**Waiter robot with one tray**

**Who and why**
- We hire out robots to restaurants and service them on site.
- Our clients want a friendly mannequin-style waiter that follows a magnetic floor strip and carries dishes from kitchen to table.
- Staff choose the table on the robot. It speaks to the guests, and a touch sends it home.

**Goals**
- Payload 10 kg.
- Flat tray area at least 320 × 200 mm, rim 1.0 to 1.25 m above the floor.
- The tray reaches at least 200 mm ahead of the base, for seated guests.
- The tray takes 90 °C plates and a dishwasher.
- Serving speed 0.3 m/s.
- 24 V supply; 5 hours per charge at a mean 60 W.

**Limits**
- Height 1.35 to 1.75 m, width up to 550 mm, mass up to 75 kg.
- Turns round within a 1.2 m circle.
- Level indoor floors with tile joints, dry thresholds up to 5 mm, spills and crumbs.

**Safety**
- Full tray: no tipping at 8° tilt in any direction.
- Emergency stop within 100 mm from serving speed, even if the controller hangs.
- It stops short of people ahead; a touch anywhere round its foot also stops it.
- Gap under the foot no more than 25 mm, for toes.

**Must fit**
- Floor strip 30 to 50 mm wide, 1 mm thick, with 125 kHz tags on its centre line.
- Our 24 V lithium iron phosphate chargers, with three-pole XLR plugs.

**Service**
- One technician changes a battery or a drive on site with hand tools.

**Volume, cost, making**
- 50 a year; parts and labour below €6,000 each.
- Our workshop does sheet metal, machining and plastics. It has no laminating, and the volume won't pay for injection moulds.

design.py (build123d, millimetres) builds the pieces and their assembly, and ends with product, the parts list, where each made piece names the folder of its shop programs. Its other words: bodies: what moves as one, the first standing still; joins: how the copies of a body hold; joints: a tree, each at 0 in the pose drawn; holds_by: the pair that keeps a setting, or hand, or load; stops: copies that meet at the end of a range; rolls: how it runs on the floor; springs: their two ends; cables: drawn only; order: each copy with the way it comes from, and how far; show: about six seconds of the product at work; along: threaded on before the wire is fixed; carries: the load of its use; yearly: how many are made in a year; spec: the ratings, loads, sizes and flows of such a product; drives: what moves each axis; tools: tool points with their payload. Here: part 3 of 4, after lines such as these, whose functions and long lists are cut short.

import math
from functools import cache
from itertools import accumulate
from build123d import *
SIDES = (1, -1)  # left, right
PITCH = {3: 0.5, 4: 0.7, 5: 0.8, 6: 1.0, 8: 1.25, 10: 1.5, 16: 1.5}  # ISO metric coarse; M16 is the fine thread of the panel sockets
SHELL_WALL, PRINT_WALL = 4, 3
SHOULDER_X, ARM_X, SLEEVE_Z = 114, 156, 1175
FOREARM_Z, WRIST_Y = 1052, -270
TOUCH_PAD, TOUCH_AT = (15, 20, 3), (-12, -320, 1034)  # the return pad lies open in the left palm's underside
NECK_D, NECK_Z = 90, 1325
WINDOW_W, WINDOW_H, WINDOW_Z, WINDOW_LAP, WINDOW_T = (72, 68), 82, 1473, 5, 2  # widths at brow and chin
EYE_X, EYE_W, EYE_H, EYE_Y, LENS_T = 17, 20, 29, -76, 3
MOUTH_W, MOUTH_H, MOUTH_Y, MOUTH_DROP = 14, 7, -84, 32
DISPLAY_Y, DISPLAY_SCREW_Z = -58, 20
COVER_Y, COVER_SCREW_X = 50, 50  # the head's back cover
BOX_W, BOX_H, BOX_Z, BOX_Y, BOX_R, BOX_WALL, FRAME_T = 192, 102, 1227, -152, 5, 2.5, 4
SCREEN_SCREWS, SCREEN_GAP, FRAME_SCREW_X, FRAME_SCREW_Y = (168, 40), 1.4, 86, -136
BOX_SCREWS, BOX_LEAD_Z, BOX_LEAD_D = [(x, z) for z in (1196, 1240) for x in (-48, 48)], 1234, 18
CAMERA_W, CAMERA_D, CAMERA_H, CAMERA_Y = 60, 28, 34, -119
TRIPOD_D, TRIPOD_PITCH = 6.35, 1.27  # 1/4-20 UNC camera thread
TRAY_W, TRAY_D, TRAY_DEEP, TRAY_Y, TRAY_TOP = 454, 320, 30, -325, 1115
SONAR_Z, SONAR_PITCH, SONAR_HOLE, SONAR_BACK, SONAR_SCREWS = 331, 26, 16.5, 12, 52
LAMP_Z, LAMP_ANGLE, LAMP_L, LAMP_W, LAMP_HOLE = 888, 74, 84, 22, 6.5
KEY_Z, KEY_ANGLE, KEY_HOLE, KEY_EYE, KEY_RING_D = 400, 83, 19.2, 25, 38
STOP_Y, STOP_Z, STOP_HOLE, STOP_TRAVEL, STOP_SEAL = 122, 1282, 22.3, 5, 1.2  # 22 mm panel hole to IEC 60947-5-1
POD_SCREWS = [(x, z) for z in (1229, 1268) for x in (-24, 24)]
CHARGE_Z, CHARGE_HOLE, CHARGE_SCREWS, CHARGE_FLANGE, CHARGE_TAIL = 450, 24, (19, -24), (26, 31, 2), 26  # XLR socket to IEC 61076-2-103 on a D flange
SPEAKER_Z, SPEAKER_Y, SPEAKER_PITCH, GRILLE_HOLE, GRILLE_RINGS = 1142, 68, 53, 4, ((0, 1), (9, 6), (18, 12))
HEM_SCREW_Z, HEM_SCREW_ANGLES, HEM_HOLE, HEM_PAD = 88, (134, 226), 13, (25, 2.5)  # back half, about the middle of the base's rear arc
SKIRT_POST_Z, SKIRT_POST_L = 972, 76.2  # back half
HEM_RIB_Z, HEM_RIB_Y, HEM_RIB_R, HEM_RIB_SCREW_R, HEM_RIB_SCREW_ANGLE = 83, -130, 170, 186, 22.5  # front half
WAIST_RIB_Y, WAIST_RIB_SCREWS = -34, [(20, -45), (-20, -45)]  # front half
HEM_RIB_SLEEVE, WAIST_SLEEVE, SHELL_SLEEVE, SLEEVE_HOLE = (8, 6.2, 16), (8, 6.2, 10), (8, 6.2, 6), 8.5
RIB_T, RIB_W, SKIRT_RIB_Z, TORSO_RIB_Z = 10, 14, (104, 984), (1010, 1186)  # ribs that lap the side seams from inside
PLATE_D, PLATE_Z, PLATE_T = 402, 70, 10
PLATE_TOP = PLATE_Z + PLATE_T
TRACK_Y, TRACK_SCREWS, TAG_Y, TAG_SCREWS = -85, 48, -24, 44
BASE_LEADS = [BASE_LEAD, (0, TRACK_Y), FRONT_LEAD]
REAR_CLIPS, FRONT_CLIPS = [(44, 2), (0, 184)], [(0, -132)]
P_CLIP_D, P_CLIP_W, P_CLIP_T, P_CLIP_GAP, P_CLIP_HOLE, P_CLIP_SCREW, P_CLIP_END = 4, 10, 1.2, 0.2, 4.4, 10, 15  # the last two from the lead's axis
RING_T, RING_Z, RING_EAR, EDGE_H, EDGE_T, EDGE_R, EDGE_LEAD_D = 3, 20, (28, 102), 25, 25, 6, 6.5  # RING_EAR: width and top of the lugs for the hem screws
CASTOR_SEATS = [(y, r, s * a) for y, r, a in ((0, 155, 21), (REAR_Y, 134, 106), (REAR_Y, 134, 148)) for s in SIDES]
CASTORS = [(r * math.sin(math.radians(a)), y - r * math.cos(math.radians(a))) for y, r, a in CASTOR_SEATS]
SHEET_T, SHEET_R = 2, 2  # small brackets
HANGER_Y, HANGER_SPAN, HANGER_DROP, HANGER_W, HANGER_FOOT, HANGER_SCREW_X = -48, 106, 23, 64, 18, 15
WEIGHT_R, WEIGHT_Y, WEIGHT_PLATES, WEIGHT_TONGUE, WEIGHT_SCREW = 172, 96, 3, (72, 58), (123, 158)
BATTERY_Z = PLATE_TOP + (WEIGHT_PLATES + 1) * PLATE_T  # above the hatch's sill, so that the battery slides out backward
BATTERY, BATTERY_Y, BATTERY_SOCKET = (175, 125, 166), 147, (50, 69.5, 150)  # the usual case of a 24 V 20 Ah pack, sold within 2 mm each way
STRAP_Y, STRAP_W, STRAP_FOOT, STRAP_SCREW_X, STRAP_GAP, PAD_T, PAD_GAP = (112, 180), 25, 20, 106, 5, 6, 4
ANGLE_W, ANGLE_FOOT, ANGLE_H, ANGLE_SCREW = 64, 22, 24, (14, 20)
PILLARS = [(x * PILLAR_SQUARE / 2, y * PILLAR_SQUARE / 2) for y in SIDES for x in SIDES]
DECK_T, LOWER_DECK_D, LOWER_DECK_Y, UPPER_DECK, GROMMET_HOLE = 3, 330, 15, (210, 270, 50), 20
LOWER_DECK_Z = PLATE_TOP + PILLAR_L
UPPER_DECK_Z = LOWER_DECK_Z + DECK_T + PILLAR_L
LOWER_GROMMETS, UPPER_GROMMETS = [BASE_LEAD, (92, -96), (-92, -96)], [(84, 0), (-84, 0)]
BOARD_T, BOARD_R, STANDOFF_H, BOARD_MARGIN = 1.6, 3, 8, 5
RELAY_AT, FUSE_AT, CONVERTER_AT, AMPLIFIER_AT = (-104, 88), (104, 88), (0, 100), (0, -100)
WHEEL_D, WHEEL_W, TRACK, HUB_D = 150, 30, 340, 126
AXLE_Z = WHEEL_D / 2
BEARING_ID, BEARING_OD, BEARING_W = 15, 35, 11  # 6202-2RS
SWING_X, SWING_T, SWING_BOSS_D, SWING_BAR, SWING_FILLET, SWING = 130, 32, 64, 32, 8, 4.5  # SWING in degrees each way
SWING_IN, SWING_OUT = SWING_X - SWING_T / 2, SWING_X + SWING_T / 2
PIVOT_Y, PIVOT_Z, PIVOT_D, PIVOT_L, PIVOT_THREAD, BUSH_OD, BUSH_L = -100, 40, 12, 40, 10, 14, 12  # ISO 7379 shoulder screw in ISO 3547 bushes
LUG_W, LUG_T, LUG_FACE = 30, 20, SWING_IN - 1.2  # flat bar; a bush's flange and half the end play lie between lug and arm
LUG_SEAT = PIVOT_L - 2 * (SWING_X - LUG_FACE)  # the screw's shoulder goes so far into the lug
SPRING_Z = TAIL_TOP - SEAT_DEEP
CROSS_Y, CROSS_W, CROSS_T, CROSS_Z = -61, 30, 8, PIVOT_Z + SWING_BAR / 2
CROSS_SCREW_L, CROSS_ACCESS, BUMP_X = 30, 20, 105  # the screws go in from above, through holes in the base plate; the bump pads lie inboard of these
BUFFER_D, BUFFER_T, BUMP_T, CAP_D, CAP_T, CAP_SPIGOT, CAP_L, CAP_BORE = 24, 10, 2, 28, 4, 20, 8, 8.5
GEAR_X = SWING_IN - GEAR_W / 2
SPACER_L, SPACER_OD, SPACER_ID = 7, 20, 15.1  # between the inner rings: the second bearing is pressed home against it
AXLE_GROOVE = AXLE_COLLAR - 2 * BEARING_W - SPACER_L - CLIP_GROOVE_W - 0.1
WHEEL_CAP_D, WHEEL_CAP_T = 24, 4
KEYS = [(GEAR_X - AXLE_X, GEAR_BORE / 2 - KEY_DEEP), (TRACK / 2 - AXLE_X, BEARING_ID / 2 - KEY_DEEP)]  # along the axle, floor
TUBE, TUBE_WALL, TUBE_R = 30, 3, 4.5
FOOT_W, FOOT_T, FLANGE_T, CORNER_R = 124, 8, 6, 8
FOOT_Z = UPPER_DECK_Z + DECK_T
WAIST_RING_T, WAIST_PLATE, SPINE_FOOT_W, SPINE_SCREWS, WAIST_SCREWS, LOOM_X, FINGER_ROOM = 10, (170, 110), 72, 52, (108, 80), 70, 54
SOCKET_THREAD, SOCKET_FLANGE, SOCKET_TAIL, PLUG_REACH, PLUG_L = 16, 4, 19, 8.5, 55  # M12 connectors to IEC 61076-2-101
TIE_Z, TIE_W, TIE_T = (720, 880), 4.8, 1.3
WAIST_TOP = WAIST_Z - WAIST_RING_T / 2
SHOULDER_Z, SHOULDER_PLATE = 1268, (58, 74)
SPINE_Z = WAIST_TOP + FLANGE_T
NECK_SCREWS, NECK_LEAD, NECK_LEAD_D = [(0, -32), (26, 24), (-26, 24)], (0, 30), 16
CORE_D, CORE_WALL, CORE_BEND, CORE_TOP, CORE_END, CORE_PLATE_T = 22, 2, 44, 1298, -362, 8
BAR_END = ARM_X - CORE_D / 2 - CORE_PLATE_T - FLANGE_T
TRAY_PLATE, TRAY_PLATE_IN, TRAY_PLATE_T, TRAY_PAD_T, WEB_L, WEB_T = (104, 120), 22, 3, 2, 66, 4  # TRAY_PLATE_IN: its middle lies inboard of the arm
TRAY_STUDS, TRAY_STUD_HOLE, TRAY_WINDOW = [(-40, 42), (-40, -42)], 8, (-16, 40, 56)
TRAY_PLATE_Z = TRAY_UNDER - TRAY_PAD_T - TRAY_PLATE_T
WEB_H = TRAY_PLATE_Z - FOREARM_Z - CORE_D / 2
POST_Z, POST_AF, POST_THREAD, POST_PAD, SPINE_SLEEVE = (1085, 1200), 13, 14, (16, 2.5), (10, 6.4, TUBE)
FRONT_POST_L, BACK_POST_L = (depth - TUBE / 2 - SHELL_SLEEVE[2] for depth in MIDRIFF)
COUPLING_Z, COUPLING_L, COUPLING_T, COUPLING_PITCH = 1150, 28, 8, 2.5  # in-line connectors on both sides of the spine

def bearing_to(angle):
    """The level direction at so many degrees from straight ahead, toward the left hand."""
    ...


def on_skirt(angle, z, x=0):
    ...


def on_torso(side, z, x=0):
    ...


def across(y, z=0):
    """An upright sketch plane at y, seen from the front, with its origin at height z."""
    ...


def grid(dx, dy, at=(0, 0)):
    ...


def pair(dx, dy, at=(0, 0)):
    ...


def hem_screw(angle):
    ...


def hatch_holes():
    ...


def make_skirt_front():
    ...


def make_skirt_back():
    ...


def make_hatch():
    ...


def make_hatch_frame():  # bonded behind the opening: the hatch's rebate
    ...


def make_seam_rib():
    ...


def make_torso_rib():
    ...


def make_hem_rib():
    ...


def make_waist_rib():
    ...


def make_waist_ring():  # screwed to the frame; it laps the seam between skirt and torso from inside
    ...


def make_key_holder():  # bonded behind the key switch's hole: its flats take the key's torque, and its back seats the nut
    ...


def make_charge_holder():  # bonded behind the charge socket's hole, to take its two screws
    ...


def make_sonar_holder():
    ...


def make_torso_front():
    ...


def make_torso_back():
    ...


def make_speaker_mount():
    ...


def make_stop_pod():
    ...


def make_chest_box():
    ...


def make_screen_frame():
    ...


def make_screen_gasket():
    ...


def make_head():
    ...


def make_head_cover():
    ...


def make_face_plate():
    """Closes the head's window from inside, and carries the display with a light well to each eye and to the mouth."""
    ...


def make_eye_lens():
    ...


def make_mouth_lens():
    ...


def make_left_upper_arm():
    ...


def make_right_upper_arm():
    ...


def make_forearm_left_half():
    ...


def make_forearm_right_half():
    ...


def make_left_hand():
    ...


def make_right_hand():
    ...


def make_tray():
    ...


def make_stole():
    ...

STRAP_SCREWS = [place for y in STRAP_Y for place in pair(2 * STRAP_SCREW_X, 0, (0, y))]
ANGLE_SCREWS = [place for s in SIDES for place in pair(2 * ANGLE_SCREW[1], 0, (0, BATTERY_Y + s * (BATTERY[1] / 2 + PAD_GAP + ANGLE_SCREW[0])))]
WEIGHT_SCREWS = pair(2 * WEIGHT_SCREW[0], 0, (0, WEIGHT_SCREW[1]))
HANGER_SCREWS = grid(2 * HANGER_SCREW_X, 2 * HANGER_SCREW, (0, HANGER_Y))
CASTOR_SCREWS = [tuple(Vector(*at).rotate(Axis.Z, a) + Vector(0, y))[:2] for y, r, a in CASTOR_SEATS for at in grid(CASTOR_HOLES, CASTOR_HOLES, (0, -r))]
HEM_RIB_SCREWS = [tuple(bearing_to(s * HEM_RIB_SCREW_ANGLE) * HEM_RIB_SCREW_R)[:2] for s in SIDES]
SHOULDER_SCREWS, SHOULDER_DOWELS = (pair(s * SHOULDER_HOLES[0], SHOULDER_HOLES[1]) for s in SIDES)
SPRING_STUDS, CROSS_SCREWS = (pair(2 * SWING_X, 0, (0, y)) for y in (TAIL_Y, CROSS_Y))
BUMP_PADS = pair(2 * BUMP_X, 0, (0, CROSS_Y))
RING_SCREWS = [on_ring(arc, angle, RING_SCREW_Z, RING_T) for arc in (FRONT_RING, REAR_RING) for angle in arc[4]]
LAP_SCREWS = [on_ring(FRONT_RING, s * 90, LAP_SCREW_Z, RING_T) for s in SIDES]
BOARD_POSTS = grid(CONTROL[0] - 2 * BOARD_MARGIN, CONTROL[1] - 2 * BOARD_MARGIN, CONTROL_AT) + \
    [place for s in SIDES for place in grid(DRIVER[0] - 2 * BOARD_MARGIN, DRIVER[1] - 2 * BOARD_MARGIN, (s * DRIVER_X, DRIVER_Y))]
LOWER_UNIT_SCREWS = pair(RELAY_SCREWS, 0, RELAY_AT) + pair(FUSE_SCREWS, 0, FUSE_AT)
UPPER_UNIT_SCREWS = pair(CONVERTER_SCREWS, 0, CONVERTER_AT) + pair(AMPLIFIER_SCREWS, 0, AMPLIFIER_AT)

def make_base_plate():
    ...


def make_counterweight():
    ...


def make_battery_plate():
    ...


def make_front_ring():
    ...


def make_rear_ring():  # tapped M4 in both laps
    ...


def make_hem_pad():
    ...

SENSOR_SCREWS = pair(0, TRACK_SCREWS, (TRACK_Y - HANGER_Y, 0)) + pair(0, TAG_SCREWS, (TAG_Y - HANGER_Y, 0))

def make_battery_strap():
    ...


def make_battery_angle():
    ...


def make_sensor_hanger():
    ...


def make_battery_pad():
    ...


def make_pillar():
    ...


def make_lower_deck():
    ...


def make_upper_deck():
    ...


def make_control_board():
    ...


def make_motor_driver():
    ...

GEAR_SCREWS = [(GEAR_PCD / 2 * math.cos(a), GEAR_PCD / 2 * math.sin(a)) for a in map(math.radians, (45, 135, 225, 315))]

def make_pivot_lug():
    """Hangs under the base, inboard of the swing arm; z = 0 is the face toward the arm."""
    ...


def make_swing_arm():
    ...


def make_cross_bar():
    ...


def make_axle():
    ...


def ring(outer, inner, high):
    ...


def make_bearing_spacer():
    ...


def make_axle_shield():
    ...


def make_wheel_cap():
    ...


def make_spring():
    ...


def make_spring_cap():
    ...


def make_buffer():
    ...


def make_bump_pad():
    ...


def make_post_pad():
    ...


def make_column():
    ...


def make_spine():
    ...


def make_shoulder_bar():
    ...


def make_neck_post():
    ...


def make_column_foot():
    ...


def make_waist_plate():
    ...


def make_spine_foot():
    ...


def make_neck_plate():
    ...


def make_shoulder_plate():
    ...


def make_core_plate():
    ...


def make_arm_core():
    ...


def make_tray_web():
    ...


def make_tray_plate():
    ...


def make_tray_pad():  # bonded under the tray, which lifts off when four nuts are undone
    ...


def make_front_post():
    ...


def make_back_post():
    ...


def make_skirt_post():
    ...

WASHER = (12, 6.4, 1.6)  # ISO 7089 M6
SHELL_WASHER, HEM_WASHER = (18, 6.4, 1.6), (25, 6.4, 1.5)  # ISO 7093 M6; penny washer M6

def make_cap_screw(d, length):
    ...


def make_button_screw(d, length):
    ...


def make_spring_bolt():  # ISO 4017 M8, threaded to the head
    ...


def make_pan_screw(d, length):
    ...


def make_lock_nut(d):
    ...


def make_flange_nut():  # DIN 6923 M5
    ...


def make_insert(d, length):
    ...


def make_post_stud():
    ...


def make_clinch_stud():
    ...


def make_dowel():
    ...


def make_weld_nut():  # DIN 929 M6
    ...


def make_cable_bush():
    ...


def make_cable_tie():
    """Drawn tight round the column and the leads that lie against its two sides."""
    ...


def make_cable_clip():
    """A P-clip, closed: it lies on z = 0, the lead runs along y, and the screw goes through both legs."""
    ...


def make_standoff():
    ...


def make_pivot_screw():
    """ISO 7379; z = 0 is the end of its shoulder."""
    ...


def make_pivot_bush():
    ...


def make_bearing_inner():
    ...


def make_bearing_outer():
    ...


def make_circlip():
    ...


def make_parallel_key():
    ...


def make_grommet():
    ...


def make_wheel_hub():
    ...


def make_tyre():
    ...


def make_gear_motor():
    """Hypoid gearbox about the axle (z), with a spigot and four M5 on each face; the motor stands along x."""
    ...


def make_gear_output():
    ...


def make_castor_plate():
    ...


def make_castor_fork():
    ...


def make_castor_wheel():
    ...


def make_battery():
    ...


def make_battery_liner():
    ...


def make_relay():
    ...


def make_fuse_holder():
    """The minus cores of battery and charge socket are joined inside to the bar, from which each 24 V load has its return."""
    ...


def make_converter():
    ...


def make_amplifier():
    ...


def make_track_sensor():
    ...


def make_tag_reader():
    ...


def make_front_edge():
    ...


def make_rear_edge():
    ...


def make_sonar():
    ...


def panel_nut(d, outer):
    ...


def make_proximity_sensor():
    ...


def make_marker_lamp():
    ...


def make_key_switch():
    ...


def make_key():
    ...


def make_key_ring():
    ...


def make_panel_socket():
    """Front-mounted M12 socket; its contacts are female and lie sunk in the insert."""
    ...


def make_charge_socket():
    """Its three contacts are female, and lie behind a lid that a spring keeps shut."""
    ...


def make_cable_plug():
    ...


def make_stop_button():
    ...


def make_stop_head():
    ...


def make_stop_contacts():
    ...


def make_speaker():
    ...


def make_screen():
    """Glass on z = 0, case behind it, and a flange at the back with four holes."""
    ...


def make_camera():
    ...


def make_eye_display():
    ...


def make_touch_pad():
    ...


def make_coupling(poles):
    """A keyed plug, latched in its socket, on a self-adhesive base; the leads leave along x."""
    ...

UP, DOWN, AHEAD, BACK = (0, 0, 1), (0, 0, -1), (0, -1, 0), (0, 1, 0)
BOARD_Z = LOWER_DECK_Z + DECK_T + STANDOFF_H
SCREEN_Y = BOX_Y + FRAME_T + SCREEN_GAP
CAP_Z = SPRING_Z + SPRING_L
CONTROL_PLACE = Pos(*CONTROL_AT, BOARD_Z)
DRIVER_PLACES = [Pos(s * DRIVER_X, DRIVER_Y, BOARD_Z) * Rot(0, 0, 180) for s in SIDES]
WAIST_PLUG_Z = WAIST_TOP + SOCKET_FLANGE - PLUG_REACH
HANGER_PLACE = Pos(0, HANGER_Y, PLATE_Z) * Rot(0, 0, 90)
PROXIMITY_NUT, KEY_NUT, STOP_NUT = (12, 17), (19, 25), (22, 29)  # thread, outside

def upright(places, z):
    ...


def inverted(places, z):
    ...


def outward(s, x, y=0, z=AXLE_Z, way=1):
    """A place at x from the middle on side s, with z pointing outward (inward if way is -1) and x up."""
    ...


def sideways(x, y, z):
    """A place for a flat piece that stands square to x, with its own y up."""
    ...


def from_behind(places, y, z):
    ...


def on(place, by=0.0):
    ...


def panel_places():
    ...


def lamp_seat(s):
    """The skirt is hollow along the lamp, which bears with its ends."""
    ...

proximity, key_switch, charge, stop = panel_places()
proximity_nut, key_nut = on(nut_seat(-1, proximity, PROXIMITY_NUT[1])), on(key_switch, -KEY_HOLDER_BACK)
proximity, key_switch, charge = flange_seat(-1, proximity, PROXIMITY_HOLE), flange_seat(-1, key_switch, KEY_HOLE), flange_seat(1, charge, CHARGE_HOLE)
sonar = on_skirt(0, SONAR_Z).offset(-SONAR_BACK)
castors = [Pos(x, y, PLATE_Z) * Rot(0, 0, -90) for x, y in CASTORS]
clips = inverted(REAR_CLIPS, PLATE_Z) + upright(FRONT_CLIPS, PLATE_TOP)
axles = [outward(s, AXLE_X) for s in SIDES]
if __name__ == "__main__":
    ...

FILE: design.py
    gears = [Plane((s * GEAR_X, 0, AXLE_Z), UP, (1, 0, 0)).location for s in SIDES]
    bearings = [outward(s, x) for s in SIDES for x in (SWING_OUT - BEARING_W, SWING_OUT - 2 * BEARING_W - SPACER_L)]
    key_eye = key_switch.from_local_coords((0, -2, KEY_EYE - 1))
    m4, m5, m6, m6_long, m8 = (make_cap_screw(*size) for size in ((4, 8), (5, 10), (6, 12), (6, 16), (8, 14)))
    hem, skirt_post = [hem_screw(a) for a in HEM_SCREW_ANGLES], Plane((0, TUBE / 2 + SKIRT_POST_L, SKIRT_POST_Z), z_dir=BACK)
    under_waist_rib = WAIST_TOP - FLANGE_T - RIB_T
    post_ends = [Plane((0, side * (TUBE / 2 + length), z), z_dir=(0, side, 0)) for side, length in ((-1, FRONT_POST_L), (1, BACK_POST_L)) for z in POST_Z]
    tapping, shell_screw, shell_sleeve, shell_washer = make_pan_screw(2.9, 9.5), make_button_screw(6, 16), ring(*SHELL_SLEEVE), ring(*SHELL_WASHER)
    m3, short_tapping, long_tapping, socket, plug = make_pan_screw(3, 6), make_pan_screw(2.9, 8), make_pan_screw(2.9, 13), make_panel_socket(), make_cable_plug()
    battery_ends = [Pos(0, BATTERY_Y + s * (BATTERY[1] / 2 + PAD_GAP), BATTERY_Z) * Rot(0, 0, 90 * s) for s in SIDES]
    liners = [*(outward(s, BATTERY[0] / 2 + STRAP_GAP, z=BATTERY[2] / 2, way=-1) for s in SIDES), *inverted([(0, 0)], BATTERY[2] + STRAP_GAP)]
    tray_plates = [Pos(s * (ARM_X - TRAY_PLATE_IN), TRAY_Y, TRAY_PLATE_Z) * Rot(0, 0, 90 - 90 * s) for s in SIDES]

    def copies(piece, places):
        return [place * piece for place in places]

    assembly = Compound(children=[
        Pos(0, 0, PLATE_Z) * make_base_plate(),  # Base plate-1
        make_front_ring(),  # Front ring-1
        make_rear_ring(),  # Rear ring-1
        make_front_edge(),  # Front switching edge-1
        make_rear_edge(),  # Rear switching edge-1
        *copies(make_pivot_lug(), [Plane((s * LUG_FACE, PIVOT_Y, PIVOT_Z), (0, s, 0), (s, 0, 0)).location for s in SIDES]),  # Pivot lug
        *copies(make_weld_nut(), [on(place, -RING_T - 0.12) * Rot(180, 0, 0) for place in hem]),  # Hem nut
        *copies(make_button_screw(4, 10), [on(place) for place in RING_SCREWS + LAP_SCREWS]),  # Ring screw
        *copies(make_cable_bush(), upright(BASE_LEADS, PLATE_TOP)),  # Cable bush
        *copies(make_cable_clip(), clips),  # Cable clip
        *copies(make_button_screw(4, 10), [clip * Pos(P_CLIP_SCREW, 0, 2 * P_CLIP_T + P_CLIP_GAP) for clip in clips]),  # Clip screw
        *copies(make_castor_plate(), [Pos(0, y) * Rot(0, 0, a) * Pos(0, -r, PLATE_Z) for y, r, a in CASTOR_SEATS]),  # Castor plate
        *copies(make_castor_fork(), castors),  # Castor fork
        *copies(make_castor_wheel(), castors),  # Castor wheel

        *copies(make_cap_screw(6, 10), inverted(CASTOR_SCREWS, PLATE_Z - 2)),  # Castor screw
        HANGER_PLACE * make_sensor_hanger(),  # Sensor hanger-1
        *copies(m5, inverted(HANGER_SCREWS, PLATE_Z - SHEET_T)),  # Hanger screw
        Pos(0, TRACK_Y, PLATE_Z - HANGER_DROP) * make_track_sensor(),  # Track sensor-1
        Pos(0, TAG_Y, PLATE_Z - HANGER_DROP) * make_tag_reader(),  # Tag reader-1
        *copies(m4, [HANGER_PLACE * place for place in upright(SENSOR_SCREWS, SHEET_T - HANGER_DROP)]),  # Sensor screw
        *copies(make_swing_arm(), [Plane((s * SWING_X, 0, AXLE_Z), AHEAD, (-1, 0, 0)).location for s in SIDES]),  # Swing arm
        Pos(0, CROSS_Y, CROSS_Z) * make_cross_bar(),  # Cross bar-1
        *copies(make_button_screw(8, CROSS_SCREW_L), upright(CROSS_SCREWS, CROSS_Z + CROSS_T)),  # Cross bar screw with locking patch
        *copies(make_pivot_bush(), [outward(s, SWING_X + way * SWING_T / 2, PIVOT_Y, PIVOT_Z, way) for s in SIDES for way in SIDES]),  # Pivot bush
        *copies(make_pivot_screw(), [outward(s, LUG_FACE - LUG_SEAT, PIVOT_Y, PIVOT_Z) for s in SIDES]),  # Pivot screw
        *copies(make_axle(), axles),  # Axle
        *copies(make_bearing_inner(), bearings),  # Bearing inner ring
        *copies(make_bearing_outer(), bearings),  # Bearing outer ring
        *copies(make_bearing_spacer(), [outward(s, SWING_OUT - BEARING_W - SPACER_L) for s in SIDES]),  # Bearing spacer
        *copies(make_circlip(), [axle * Pos(0, 0, AXLE_GROOVE + 0.05) for axle in axles]),  # Circlip
        *copies(make_parallel_key(), [axle * Pos(floor, 0, z) for axle in axles for z, floor in KEYS]),  # Parallel key
        *copies(make_gear_motor(), gears),  # Gear motor
        *copies(make_gear_output(), gears),  # Gear motor output
        *copies(make_axle_shield(), [outward(s, SWING_OUT) for s in SIDES]),  # Axle shield
        *copies(make_cap_screw(5, 45), [outward(s, SWING_OUT + SHEET_T) * Pos(*at) for s in SIDES for at in GEAR_SCREWS]),  # Motor screw
        *copies(make_wheel_hub(), [outward(s, TRACK / 2) for s in SIDES]),  # Wheel hub
        *copies(make_tyre(), [outward(s, TRACK / 2) for s in SIDES]),  # Tyre
        *copies(make_wheel_cap(), [outward(s, (TRACK + WHEEL_W) / 2) for s in SIDES]),  # Wheel cap
        *copies(m6_long, [outward(s, (TRACK + WHEEL_W) / 2 + WHEEL_CAP_T) for s in SIDES]),  # Wheel screw with locking patch
        *copies(make_spring_bolt(), upright(SPRING_STUDS, CAP_Z + CAP_T)),  # Spring bolt
        *copies(make_buffer(), upright(SPRING_STUDS, PLATE_TOP)),  # Buffer
        *copies(make_bump_pad(), inverted(BUMP_PADS, PLATE_Z)),  # Bump pad
        *copies(make_spring(), upright(SPRING_STUDS, SPRING_Z)),  # Spring
        *copies(make_spring_cap(), upright(SPRING_STUDS, CAP_Z)),  # Spring cap
        *copies(make_lock_nut(8), inverted(SPRING_STUDS, PLATE_Z)),  # Spring nut
        *copies(make_counterweight(), [Pos(0, 0, PLATE_TOP + k * PLATE_T) for k in range(WEIGHT_PLATES)]),  # Counterweight
        Pos(0, 0, BATTERY_Z - PLATE_T) * make_battery_plate(),  # Battery plate-1
        *copies(make_cap_screw(8, 50), upright(WEIGHT_SCREWS, BATTERY_Z)),  # Counterweight screw
        Pos(0, BATTERY_Y, BATTERY_Z) * make_battery(),  # Battery-1
        *copies(make_battery_angle(), battery_ends),  # Battery angle
        *copies(make_battery_pad(), [end * Plane((0, 0, ANGLE_H / 2 + 2), (0, 1, 0), (-1, 0, 0)).location for end in battery_ends]),  # Battery pad
        *copies(make_battery_strap(), [Pos(0, y, BATTERY_Z) for y in STRAP_Y]),  # Battery strap
        *copies(make_battery_liner(), [Pos(0, y, BATTERY_Z) * place for y in STRAP_Y for place in liners]),  # Battery liner
        *copies(m5, upright(ANGLE_SCREWS + STRAP_SCREWS, BATTERY_Z + SHEET_T)),  # Battery screw
        *copies(make_pillar(), upright(PILLARS, PLATE_TOP) + upright(PILLARS, LOWER_DECK_Z + DECK_T)),  # Pillar
        Pos(0, 0, LOWER_DECK_Z) * make_lower_deck(),  # Lower deck-1
        Pos(0, 0, UPPER_DECK_Z) * make_upper_deck(),  # Upper deck-1
        *copies(make_grommet(), upright(LOWER_GROMMETS, LOWER_DECK_Z + DECK_T) + upright(UPPER_GROMMETS, FOOT_Z)),  # Grommet
        *copies(make_standoff(), upright(BOARD_POSTS, LOWER_DECK_Z + DECK_T)),  # Standoff
        CONTROL_PLACE * make_control_board(),  # Control board-1
        *copies(make_motor_driver(), DRIVER_PLACES),  # Motor driver
        *copies(m3, upright(BOARD_POSTS, BOARD_Z + BOARD_T)),  # Board screw
        Pos(*RELAY_AT, LOWER_DECK_Z + DECK_T) * make_relay(),  # Drive relay-1
        Pos(*FUSE_AT, LOWER_DECK_Z + DECK_T) * make_fuse_holder(),  # Fuse block-1
        Pos(*CONVERTER_AT, FOOT_Z) * make_converter(),  # Converter-1
        Pos(*AMPLIFIER_AT, FOOT_Z) * make_amplifier(),  # Amplifier-1
        *copies(m3, upright(LOWER_UNIT_SCREWS, LOWER_DECK_Z + DECK_T + 2) + upright(UPPER_UNIT_SCREWS, FOOT_Z + 2)),  # Unit screw
        Pos(0, 0, FOOT_Z) * make_column_foot(),  # Column foot-1
        Pos(0, 0, FOOT_Z + FOOT_T) * make_column(),  # Column-1
        Pos(0, 0, WAIST_TOP - FLANGE_T) * make_waist_plate(),  # Waist plate-1
        on(across(TUBE / 2, SKIRT_POST_Z)) * ring(*SPINE_SLEEVE),  # Column sleeve-1
        *copies(make_cap_screw(8, 25), upright(PILLARS, FOOT_Z + FOOT_T)),  # Foot screw
        *copies(make_cable_tie(), [Pos(0, 0, z) for z in TIE_Z]),  # Cable tie
        Pos(LOOM_X, 0, WAIST_TOP) * socket,  # Chest socket-1
        Pos(-LOOM_X, 0, WAIST_TOP) * socket,  # Stop and eyes socket-1
        Pos(LOOM_X, 0, WAIST_PLUG_Z) * plug,  # Chest plug-1
        Pos(-LOOM_X, 0, WAIST_PLUG_Z) * plug,  # Stop and eyes plug-1
        make_skirt_front(),  # Skirt front-1
        make_skirt_back(),  # Skirt back-1
        *copies(make_seam_rib(), [Rot(0, 0, 90 - 90 * s) for s in SIDES]),  # Seam rib
        Pos(0, 0, WAIST_TOP) * make_waist_ring(),  # Waist ring-1
        *copies(ring(*WAIST_SLEEVE), upright(grid(*WAIST_SCREWS), WAIST_TOP) + upright(WAIST_RIB_SCREWS, under_waist_rib)),  # Waist sleeve
        *copies(ring(*WASHER), upright(grid(*WAIST_SCREWS), WAIST_TOP + WAIST_RING_T) + inverted(WAIST_RIB_SCREWS, under_waist_rib)),  # Waist washer
        *copies(make_cap_screw(6, 18), upright(grid(*WAIST_SCREWS), WAIST_TOP + WAIST_RING_T + WASHER[2]) + inverted(WAIST_RIB_SCREWS, under_waist_rib - WASHER[2])),  # Waist screw
        Pos(0, 0, under_waist_rib) * make_waist_rib(),  # Waist rib-1
        Pos(0, 0, HEM_RIB_Z) * make_hem_rib(),  # Hem rib-1
        *copies(ring(*HEM_RIB_SLEEVE), upright(HEM_RIB_SCREWS, PLATE_TOP)),  # Hem rib sleeve
        *copies(shell_washer, upright(HEM_RIB_SCREWS, PLATE_TOP + HEM_RIB_SLEEVE[2])),  # Hem rib washer
        *copies(make_cap_screw(6, 25), upright(HEM_RIB_SCREWS, PLATE_TOP + HEM_RIB_SLEEVE[2] + SHELL_WASHER[2])),  # Hem rib screw
        on(skirt_post, -SKIRT_POST_L) * make_skirt_post(),  # Skirt post-1
        on(across(-TUBE / 2, SKIRT_POST_Z)) * make_cap_screw(6, 40),  # Skirt post screw-1
        on(skirt_post) * shell_sleeve,  # Skirt sleeve-1
        on(skirt_post, SHELL_SLEEVE[2]) * shell_washer,  # Skirt washer-1
        on(skirt_post, SHELL_SLEEVE[2] + SHELL_WASHER[2]) * shell_screw,  # Skirt screw-1
        *copies(make_hem_pad(), [on(place) for place in hem]),  # Hem pad
        *copies(shell_sleeve, [on(place) for place in hem]),  # Hem sleeve
        *copies(ring(*HEM_WASHER), [on(place, SHELL_SLEEVE[2]) for place in hem]),  # Hem washer
        *copies(shell_screw, [on(place, SHELL_SLEEVE[2] + HEM_WASHER[2]) for place in hem]),  # Hem screw
        make_hatch_frame(),  # Hatch frame-1
        *copies(make_insert(4, 6), [on(place, -SHELL_WALL - 0.08) for place, _ in hatch_holes()]),  # Hatch insert
        make_hatch(),  # Hatch-1
        *copies(make_button_screw(4, 10), [on(place, 0.04) for place, _ in hatch_holes()]),  # Hatch screw
        make_sonar_holder(),  # Sonar holder-1
        on(sonar) * make_sonar(),  # Ultrasonic sensor-1
        *copies(short_tapping, [on(sonar) * place for place in inverted(pair(0, SONAR_SCREWS), -BOARD_T)]),  # Sonar screw
        on(proximity) * make_proximity_sensor(),  # Proximity sensor-1
        proximity_nut * panel_nut(*PROXIMITY_NUT),  # Proximity sensor nut-1
        *copies(make_marker_lamp(), [lamp_seat(s) for s in SIDES]),  # Marker lamp
        on(key_switch) * make_key_switch(),  # Key switch-1
        make_key_holder(),  # Key holder-1
        key_nut * panel_nut(*KEY_NUT),  # Key switch nut-1
        on(key_switch) * make_key(),  # Key-1
        Plane(key_eye - Vector(0, 0, KEY_RING_D / 2), z_dir=bearing_to(KEY_ANGLE - 35)).location * make_key_ring(),  # Key ring-1
        on(charge) * make_charge_socket(),  # Charge socket-1
        *copies(long_tapping, [on(charge) * place for place in upright(pair(*CHARGE_SCREWS), CHARGE_FLANGE[2])]),  # Charge socket screw
        make_charge_holder(),  # Charge holder-1
        Pos(0, 0, WAIST_TOP) * make_spine_foot(),  # Spine foot-1
        Pos(0, 0, SPINE_Z) * make_spine(),  # Spine-1
        *copies(ring(*SPINE_SLEEVE), [on(across(TUBE / 2, z)) for z in POST_Z]),  # Spine sleeve
        sideways(-BAR_END, 0, SHOULDER_Z) * make_shoulder_bar(),  # Shoulder bar-1
        *copies(make_shoulder_plate(), [sideways(s * (BAR_END + FLANGE_T / 2) - FLANGE_T / 2, 0, SHOULDER_Z) for s in SIDES]),  # Shoulder plate
        Pos(0, 0, SHOULDER_Z + TUBE / 2) * make_neck_post(),  # Neck post-1
        Pos(0, 0, NECK_Z - FLANGE_T) * make_neck_plate(),  # Neck plate-1
        *copies(m6, upright(grid(SPINE_SCREWS, SPINE_SCREWS), SPINE_Z)),  # Spine screw
        *copies(make_arm_core(), [Pos(s * ARM_X) for s in SIDES]),  # Arm core
        *copies(make_core_plate(), [sideways(s * (BAR_END + FLANGE_T + CORE_PLATE_T / 2) - CORE_PLATE_T / 2, 0, SHOULDER_Z) for s in SIDES]),  # Core plate
        *copies(make_tray_web(), [sideways(s * ARM_X - WEB_T / 2, TRAY_Y, FOREARM_Z + (CORE_D + WEB_H) / 2) for s in SIDES]),  # Tray web
        *copies(make_tray_plate(), tray_plates),  # Tray plate
        *copies(m8, [outward(s, BAR_END, y, SHOULDER_Z + z, -1) for s in SIDES for y, z in SHOULDER_SCREWS]),  # Shoulder screw
        *copies(make_dowel(), [outward(s, BAR_END, y, SHOULDER_Z + z) for s in SIDES for y, z in SHOULDER_DOWELS]),  # Shoulder dowel
        outward(1, TUBE / 2, z=COUPLING_Z) * make_coupling(3),  # Arm lead connector-1
        outward(-1, TUBE / 2, z=COUPLING_Z) * make_coupling(4),  # Stop lead connector-1
        *copies(make_forearm_left_half(), [Pos(s * ARM_X) for s in SIDES]),  # Forearm left half
        *copies(make_forearm_right_half(), [Pos(s * ARM_X) for s in SIDES]),  # Forearm right half
        make_left_upper_arm(),  # Left upper arm-1
        make_right_upper_arm(),  # Right upper arm-1
        Pos(ARM_X) * make_left_hand(),  # Left hand-1
        Pos(-ARM_X) * make_right_hand(),  # Right hand-1
        Pos(ARM_X) * Pos(TOUCH_AT) * make_touch_pad(),  # Touch pad-1
        make_head(),  # Head-1
        *copies(make_insert(5, 8), inverted(NECK_SCREWS, NECK_Z)),  # Neck insert
        *copies(make_cap_screw(5, 14), inverted(NECK_SCREWS, NECK_Z - FLANGE_T)),  # Neck screw
        make_face_plate(),  # Face plate-1
        *copies(make_eye_lens(), [on(across(EYE_Y, WINDOW_Z)) * Pos(s * EYE_X) for s in SIDES]),  # Eye lens
        on(across(MOUTH_Y, WINDOW_Z - MOUTH_DROP)) * make_mouth_lens(),  # Mouth lens-1
        on(across(DISPLAY_Y, WINDOW_Z)) * make_eye_display(),  # Eye display-1
        *copies(tapping, from_behind(pair(0, 2 * DISPLAY_SCREW_Z), DISPLAY_Y + 3, WINDOW_Z)),  # Display screw
        make_head_cover(),  # Head cover-1
        *copies(tapping, from_behind(pair(2 * COVER_SCREW_X, 0), COVER_Y + 2.5, WINDOW_Z)),  # Cover screw
        *copies(make_post_stud(), [Plane((0, 25, z), z_dir=BACK).location for z in POST_Z]),  # Post stud
        *copies(make_front_post(), [on(across(-TUBE / 2, z)) for z in POST_Z]),  # Front post
        *copies(make_back_post(), [Plane((0, TUBE / 2, z), z_dir=BACK).location for z in POST_Z]),  # Back post
        *copies(make_post_pad(), [on(place) for place in (*post_ends, skirt_post)]),  # Post pad
        make_torso_front(),  # Torso front-1
        make_torso_back(),  # Torso back-1
        *copies(make_torso_rib(), [Rot(0, 0, 90 - 90 * s) for s in SIDES]),  # Torso rib
        *copies(shell_sleeve, [on(place) for place in post_ends]),  # Torso sleeve
        *copies(shell_washer, [on(place, SHELL_SLEEVE[2]) for place in post_ends]),  # Torso washer
        *copies(shell_screw, [on(place, SHELL_SLEEVE[2] + SHELL_WASHER[2]) for place in post_ends]),  # Torso screw
        make_speaker_mount(),  # Speaker mount-1
        Plane((0, SPEAKER_Y, SPEAKER_Z), (1, 0, 0), BACK).location * make_speaker(),  # Speaker-1
        *copies(short_tapping, [on(across(SPEAKER_Y - 1, SPEAKER_Z)) * Pos(*at) for at in grid(SPEAKER_PITCH, SPEAKER_PITCH)]),  # Speaker screw
        make_stop_pod(),  # Stop pod-1
        *copies(long_tapping, [on(on_torso(1, z, x), -SHELL_WALL - 0.04) * Rot(180, 0, 0) for x, z in POD_SCREWS]),  # Pod screw
        on(stop, STOP_SEAL) * make_stop_button(),  # Stop button-1
        on(stop, STOP_SEAL) * make_stop_head(),  # Stop button head-1
        on(stop, STOP_SEAL - 1.5) * ring(29.5, 22, 1.5),  # Stop button seal-1
        on(stop, -PRINT_WALL) * panel_nut(*STOP_NUT),  # Stop button nut-1
        on(stop, STOP_SEAL) * make_stop_contacts(),  # Stop button contacts-1
        make_chest_box(),  # Chest box-1
        *copies(make_button_screw(4, 16), [on(on_torso(-1, z, x), PRINT_WALL + 1) for x, z in BOX_SCREWS]),  # Box screw
        *copies(make_lock_nut(4), [on(on_torso(-1, z, x), -SHELL_WALL - 0.08) * Rot(180, 0, 0) for x, z in BOX_SCREWS]),  # Box nut
        Pos(0, CAMERA_Y, BOX_Z + BOX_H / 2) * make_camera(),  # Camera-1
        *copies(make_cap_screw(TRIPOD_D, 9.5), inverted([(0, CAMERA_Y)], BOX_Z + BOX_H / 2 - BOX_WALL)),  # Camera screw
        make_screen_frame(),  # Screen frame-1
        on(across(BOX_Y + FRAME_T + 2, BOX_Z)) * make_screen_gasket(),  # Screen gasket-1
        on(across(SCREEN_Y, BOX_Z)) * make_screen(),  # Touch screen-1
        *copies(tapping, from_behind(grid(*SCREEN_SCREWS), SCREEN_Y + 9, BOX_Z)),  # Screen screw
        *copies(tapping, inverted(pair(2 * FRAME_SCREW_X, 0, (0, FRAME_SCREW_Y)), BOX_Z - BOX_H / 2)),  # Frame screw
        make_tray(),  # Tray-1
        *copies(make_tray_pad(), [plate * Pos(0, 0, TRAY_PLATE_T) for plate in tray_plates]),  # Tray pad
        *copies(make_clinch_stud(), [plate * place for plate in tray_plates for place in inverted(TRAY_STUDS, TRAY_PLATE_T + TRAY_PAD_T)]),  # Tray stud
        *copies(make_flange_nut(), [plate * place for plate in tray_plates for place in inverted(TRAY_STUDS, 0)]),  # Tray nut
        make_stole(),  # Stole-1
    ])


# ---------------------------------------------------------------- product
WHITE, PURPLE, FRAME_PAINT = "white paint", "#35208c paint", "dark grey paint"
STEEL = "mild steel S235"
CASTOR = "short-trail swivel castor, plate 60 x 60, wheel 50 x 20 rubber, trail 18, 40 kg"
GEAR_MOTOR = "hypoid gear motor 24 V 60 W, 30:1, 100 rpm, 4 N m rated, 8 N m peak, back-drivable, hollow shaft 14, two-channel encoder, suppressed"
WHEEL = "drive wheel 150 x 30, rubber on aluminium, bore 15 with keyway"
STOP_BUTTON = "mushroom emergency stop switch for a 22 mm hole, head 40, latching, two NC contacts 24 V 3 A"
KEY_SWITCH = "key switch 19 mm with two flats, two positions, 24 V 20 A"
PROXIMITY = "infrared proximity sensor M12, 5 V"
CHARGE_SOCKET = "XLR panel socket, 3 poles, D flange, with sprung sealing lid, 50 V 16 A, 5000 matings"
EDGE = "self-adhesive switching edge, EPDM profile 25 x 25, {} long, with 8k2 end resistor, 5 V"
COUPLING = "in-line connector, {} poles, keyed and latching, 3 A, on a self-adhesive base"


def made(name, material, finish, **more):
    return {name: {"folder": name.lower().replace(" ", "_"), "material": material, "finish": finish, **more}}


def unit(name, sold_as, material, finish, grams, *threads, **more):
    return {name: {"bought": sold_as, "material": material, "finish": finish, "grams": grams, **({"threads": list(threads)} if threads else {}), **more}}


def units(names, *same):
    return {key: value for name in names for key, value in unit(name, *same).items()}


def standard(sold_as, *names):
    return {name: {"bought": sold_as} for name in names}


def thread(male, d, start, end, at=(0, 0), pitch=None):
    return {"male": male, "d": d, "pitch": pitch or PITCH[d], "from": [*at, start], "to": [*at, end]}


def panel_socket(name, sold_as):
    return unit(name, sold_as, "brass", "nickel", 21, thread(True, SOCKET_THREAD, 0, 4 - SOCKET_TAIL), thread(False, 12, SOCKET_FLANGE, -5, pitch=1))


def each(name, *numbers):
    """Copies of a piece: the first so many, or those from one number to another."""
    return [f"{name}-{k}" for k in range(numbers[0] if len(numbers) > 1 else 1, numbers[-1] + 1)]


def of_side(name, k, count=1):
    """The copies of a piece that belong to the left (k = 1) or the right (k = 2) side."""
    return each(name, (k - 1) * count + 1, k * count)


FIXINGS = ("sleeve", "washer", "screw")


def put(what, way=UP, travel=60):
    return {"put": [what] if isinstance(what, str) else what, "from": list(way), "travel": travel}


def steered(what, *moves):
    return {"put": what, "path": [list(move) for move in moves]}


def first(*what):
    return {"put": list(what)}


def group(name, *steps):
    return {"group": name, "steps": list(steps)}


def one_by_one(name, places, travel=30, way=1):
    return [put(f"{name}-{k}", place.z_dir * way, travel) for k, place in enumerate(places, 1)]


def drive_steps(k, s):
    out, inside = (s, 0, 0), (-s, 0, 0)
    bearing = lambda n: [f"Bearing inner ring-{n}", f"Bearing outer ring-{n}"]
    return [group(f"axle {k}", first(f"Axle-{k}"), put(bearing(2 * k - 1), inside, 90), put(f"Bearing spacer-{k}", inside, 80), put(bearing(2 * k), inside, 70),
                  put(f"Circlip-{k}", inside, 60), put(of_side("Parallel key", k, 2), UP, 15)),
            group(f"drive {k}", first(f"Swing arm-{k}"), put(f"Pivot bush-{2 * k - 1}", out, 20), put(f"Pivot bush-{2 * k}", inside, 20), put(f"@axle {k}", out, 90),
                  put([f"Gear motor-{k}", f"Gear motor output-{k}"], inside, 60), put(f"Axle shield-{k}", out, 50), put(of_side("Motor screw", k, 4), out, 60),
                  put([f"Wheel hub-{k}", f"Tyre-{k}"], out, 40), put(f"Wheel cap-{k}", out, 10), put(f"Wheel screw with locking patch-{k}", out, 20)),
            put(f"Buffer-{k}", UP, 30), put(f"@drive {k}", out, 170), put(f"Pivot screw-{k}", out, 70),
            *([put("Cross bar-1", inside, 350)] if k == 1 else []), put(f"Cross bar screw with locking patch-{k}", UP, 50),
            put(f"Spring-{k}", UP, 20), put(f"Spring cap-{k}", UP, 20), put(f"Spring bolt-{k}", UP, 130), put(f"Spring nut-{k}", DOWN, 20)]


def castor_steps(k):
    """Where one of the four screws lies over the wheel, it comes up beside the wheel and then sideways to its hole."""
    x, y = CASTORS[k - 1]
    return [put([f"Castor plate-{k}", f"Castor fork-{k}", f"Castor wheel-{k}"], DOWN, 40),
            *(steered([screw], (0, 0, -12), (math.copysign(28, at[0] - x) - (at[0] - x), 0, 0), (0, 0, -70)) if at[1] > y and abs(at[0] - x) < 20 else put(screw, DOWN, 80)
              for screw, at in zip(of_side("Castor screw", k, 4), CASTOR_SCREWS[4 * (k - 1):]))]


def arm_steps(k, s, side):
    """The left arm's lead is laid along the core before the forearm is closed; its plug is drawn out of the palm and goes into the pad."""
    return [group(f"arm {k}", first(f"Arm core-{k}"), put(f"Core plate-{k}", (-s, 0, 0), 20), put(f"Tray web-{k}", UP, 20), put(f"Tray plate-{k}", UP, 20),
                  put(f"Forearm left half-{k}", (1, 0, 0), 50), put(f"Forearm right half-{k}", (-1, 0, 0), 50), put(f"{side} upper arm-1", UP, 150),
                  put(f"{side} hand-1", AHEAD, 130), *([put("Touch pad-1", DOWN, 20)] if s > 0 else [])),
            put(f"@arm {k}", (s, 0, 0), 80), put(of_side("Shoulder screw", k, 2), (-s, 0, 0), 40)]


def strap_steps(k):
    liners = zip(of_side("Battery liner", k, 3), ((-1, 0, 0), (1, 0, 0), DOWN))
    return [group(f"strap {k}", first(f"Battery strap-{k}"), *(put(liner, way, 10) for liner, way in liners)), put(f"@strap {k}", UP, 30)]


def ring_steps():
    return [group("rear ring", first("Rear ring-1"), *one_by_one("Hem nut", [hem_screw(a) for a in HEM_SCREW_ANGLES], 10, -1), put("Rear switching edge-1", BACK, 280)), put("@rear ring", BACK, 280),
            group("front ring", first("Front ring-1"), put("Front switching edge-1", AHEAD, 230)), put("@front ring", AHEAD, 230), *one_by_one("Ring screw", RING_SCREWS + LAP_SCREWS)]


def battery_angle_steps(k, inward):
    return [group(f"angle {k}", first(f"Battery angle-{k}"), put(f"Battery pad-{k}", inward, 10)), put(f"@angle {k}", BACK, 60), put(of_side("Battery screw", k, 2), UP, 20)]


def panel_steps(name, parts, place):
    return [put(parts, place.z_dir, 60), put(f"{name} nut-1", -place.z_dir, 45)]

def skirt_steps():
    """The front half goes on first: its four screws and the plugs of its lamps, sensors and key switch are reached from behind. The charge socket's are reached through the hatch.
    With both halves and the rings off, a wheel pulls off its axle, and a whole drive slides out sideways."""
    proximity, key_switch, charge, _ = panel_places()
    sonar, hem = on_skirt(0, SONAR_Z), [hem_screw(a) for a in HEM_SCREW_ANGLES]
    return [
        group("skirt front", first("Skirt front-1"), put("Sonar holder-1", -sonar.z_dir, 20), put("Ultrasonic sensor-1", -sonar.z_dir, 20), put(each("Sonar screw", 2), -sonar.z_dir, 15),
              *panel_steps("Proximity sensor", "Proximity sensor-1", proximity), put("Key holder-1", -key_switch.z_dir, 20), *panel_steps("Key switch", ["Key switch-1", "Key-1"], key_switch),
              {"put": ["Key ring-1"], "in_place": "opened"}, *one_by_one("Marker lamp", [on_skirt(s * LAMP_ANGLE, LAMP_Z) for s in SIDES]),
              put(["Hem rib-1", "Waist rib-1"], BACK, 220), put(each("Seam rib", 2), BACK, 20)),
        put("@skirt front", AHEAD, 230),
        *(step for k, s, _ in DRIVES for name in FIXINGS for step in (steered([f"Waist {name}-{k + 4}"], (0, 0, -40), (s * 20, 0, 0), (0, 220, 0)),
                                                                      steered([f"Hem rib {name}-{k}"], (0, 0, 90), (-s * 70, 0, 0), (0, 480, 0)))),
        group("hatch frame", first("Hatch frame-1"), *one_by_one("Hatch insert", [place for place, _ in hatch_holes()], 12)),
        group("skirt back", first("Skirt back-1"), put("@hatch frame", AHEAD, 280), put("Charge holder-1", -charge.z_dir, 20), put("Charge socket-1", charge.z_dir, 40),
              put(each("Charge socket screw", 2), charge.z_dir, 20)),
        *one_by_one("Hem pad", hem, 10), put("@skirt back", BACK, 280),
        *(step for name in FIXINGS for step in (put(f"Skirt {name}-1", BACK, 25), *one_by_one(f"Hem {name}", hem)))]


def assembly_order():
    box, pod = [on_torso(-1, z, x) for x, z in BOX_SCREWS], [on_torso(1, z, x) for x, z in POD_SCREWS]
    return [
        first("Base plate-1"), put(each("Pivot lug", 2), DOWN), put(each("Cable bush", len(BASE_LEADS)), UP, 20), put(each("Bump pad", 2), DOWN, 20),
        *(step for k in range(1, len(CASTORS) + 1) for step in castor_steps(k)),
        put(each("Pillar", 4), UP, 20), *(put(plate, UP, 30) for plate in each("Counterweight", WEIGHT_PLATES)), put("Battery plate-1", UP, 30), put(each("Counterweight screw", 2), UP, 80),
        *battery_angle_steps(2, BACK), *strap_steps(1), *strap_steps(2), put(each("Battery screw", 5, 8), UP, 20),
        *drive_steps(1, 1), *drive_steps(2, -1),
        group("floor sensors", first("Sensor hanger-1"), put(["Track sensor-1", "Tag reader-1"], DOWN, 20), put(each("Sensor screw", 4), UP, 30)),
        put("@floor sensors", DOWN), put(each("Hanger screw", 4), DOWN, 20), *ring_steps(),
        *(put(f"{name}-{k}", way, 20) for k, way in enumerate([DOWN] * len(REAR_CLIPS) + [UP] * len(FRONT_CLIPS), 1) for name in ("Cable clip", "Clip screw")),
        group("lower deck", first("Lower deck-1"), put(each("Grommet", 3), UP, 10), put(each("Standoff", 12), UP, 15), put(["Control board-1", *each("Motor driver", 2)], UP, 20),
              put(each("Board screw", 12), UP, 15), put(["Drive relay-1", "Fuse block-1"], UP, 20), put(each("Unit screw", 4), UP, 20)),
        put("@lower deck"), put(each("Pillar", 5, 8), UP, 20),
        group("upper deck", first("Upper deck-1"), put(each("Grommet", 4, 5), UP, 10), put(["Converter-1", "Amplifier-1"], UP, 20), put(each("Unit screw", 5, 8), UP, 20)),
        put("@upper deck"),
        group("column", first("Column foot-1"), put("Column-1"), put("Column sleeve-1", BACK, 40), put("Waist plate-1")), put("@column"), put(each("Foot screw", 4), UP, 35),
        put(["Chest socket-1", "Stop and eyes socket-1"], UP, 30), {"put": each("Cable tie", 2), "in_place": "tied"},
        put("Skirt post screw-1", AHEAD), put("Skirt post-1", BACK, 20), put("Post pad-5", BACK, 10),
        put("Waist ring-1"), *(put(each(f"Waist {name}", 4), UP, 25) for name in FIXINGS),
        group("upper frame", first("Spine foot-1"), put("Spine-1"), put(each("Spine sleeve", 2), BACK, 40), put("Shoulder bar-1"), put("Shoulder plate-1", (1, 0, 0), 20), put("Shoulder plate-2", (-1, 0, 0), 20),
              put("Neck post-1"), put("Neck plate-1"), *(put(of_side("Shoulder dowel", k, 2), (s, 0, 0), 20) for k, s, _ in DRIVES)),
        put("@upper frame"), put(each("Spine screw", 4), UP, 20), steered(["Chest plug-1", "Stop and eyes plug-1"], (0, 0, 30), (0, 120, 0)),
        *arm_steps(1, 1, "Left"), *arm_steps(2, -1, "Right"), put("Arm lead connector-1", (1, 0, 0), 20), put("Stop lead connector-1", (-1, 0, 0), 20),
        group("eyes", first("Face plate-1"), put([*each("Eye lens", 2), "Mouth lens-1"], AHEAD, 20)),
        group("head", first("Head-1"), put(each("Neck insert", 3), DOWN, 15), put("@eyes", BACK, 170), put("Eye display-1", BACK, 130), put(each("Display screw", 2), BACK, 20),
              put("Head cover-1", BACK, 20), put(each("Cover screw", 2), BACK, 35)),
        put("@head"), put(each("Neck screw", 3), DOWN, 20),
        put(each("Post stud", 2), BACK), put(each("Front post", 2), AHEAD, 20), put(each("Back post", 2), BACK, 20), put(each("Post pad", 2), AHEAD, 10), put(each("Post pad", 3, 4), BACK, 10),
        group("chest", first("Torso front-1"), put(each("Torso rib", 2), BACK, 20), put("Chest box-1", AHEAD),
              *one_by_one("Box screw", box, 22), *one_by_one("Box nut", box, 15, -1), put("Camera-1", UP, 20), put("Camera screw-1", DOWN, 15)),
        put("@chest", AHEAD, 130), *(put(each(f"Torso {name}", 2), AHEAD, 25) for name in FIXINGS),
        group("screen", first("Screen frame-1"), put("Screen gasket-1", BACK, 30), put("Touch screen-1", BACK, 30), put(each("Screen screw", 4), BACK, 20)),
        put("@screen", AHEAD, 30), put(each("Frame screw", 2), DOWN, 15),
        group("stop", first("Stop pod-1"), put(["Stop button-1", "Stop button head-1", "Stop button seal-1"], UP, 30),
              steered(["Stop button nut-1"], (0, 0, -12), (0, -70, 0)), steered(["Stop button contacts-1"], (0, 0, -4), (0, -70, 0))),
        group("back", first("Torso back-1"), put("Speaker mount-1", AHEAD), put("Speaker-1", AHEAD), put(each("Speaker screw", 4), AHEAD, 20),
              put("@stop", BACK, 30), *one_by_one("Pod screw", pod, 20, -1)),
        put("@back", BACK, 130), *(put(each(f"Torso {name}", 3, 4), BACK, 25) for name in FIXINGS),
        *(group(f"pad {k}", first(f"Tray pad-{k}"), put(of_side("Tray stud", k, 2), UP, 15)) for k in (1, 2)),
        group("tray", first("Tray-1"), put("@pad 1", DOWN, 20), put("@pad 2", DOWN, 20)), put("@tray", UP, 20), put(each("Tray nut", 4), DOWN, 15),
        *skirt_steps(),
        put("Battery-1", BACK, 200), *battery_angle_steps(1, AHEAD),
        put("Hatch-1", BACK), *one_by_one("Hatch screw", [place for place, _ in hatch_holes()]),
        {"put": ["Stole-1"], "in_place": "tied"}]  # draped and tucked in


def joined(how, *pairs):
    return [[a, b, how] for a, b in pairs]


# ---------------------------------------------------------------- cables
MAIN, POWER, LOW_VOLTS, DATA, SIGNAL = (7, "red rubber"), (5, "red rubber"), (4, "yellow rubber"), (4, "black rubber"), (4, "grey rubber")  # diameter and sheath; two cores or more
BRANCH = (3, "grey rubber")  # thin signal cable above the waist plugs
FEED = (4, "red rubber")  # one core of 2.5 mm2
PLUS, MINUS = (3, "red rubber"), (3, "black rubber")  # one core of 1.5 mm2
WIRE, RETURN = (2, "red rubber"), (2, "black rubber")  # one core of 0.5 mm2
CABLE_BEND = 3.3  # diameters
CLIP_RUN = 22  # from the middle of a clip to the lead's next corner
PLUG_Z = BOARD_Z + BOARD_T + 6
LANES = [PLUG_Z + 24 + 8 * k for k in range(14)]  # heights at which leads cross between the decks


def cable(kind, *points, ends_on="frame"):
    """Straight runs from point to point, with a round bend at each corner."""
    points = [Vector(p) for p in points]
    ways = [(b - a).normalized() for a, b in zip(points, points[1:])]
    through = [(points[0], ways[0])]
    for corner, before, after in zip(points[1:], ways, ways[1:]):
        back = CABLE_BEND * kind[0] * math.tan(math.radians(before.get_angle(after)) / 2)
        through += [(corner - before * back, before), (corner + after * back, after)]
    through.append((points[-1], ways[-1]))
    return {"d": kind[0], "finish": kind[1],
            "through": [[ends_on if k == len(through) - 1 else "frame", [round(v, 2) for v in at], [round(v, 3) for v in way]] for k, (at, way) in enumerate(through)]}


def level(z, *places):
    return [(*at, z) for at in places]


def riser(at, *heights):
    return [(*at, z) for z in heights]


def aside(at, dx=0, dy=0):
    return at[0] + dx, at[1] + dy
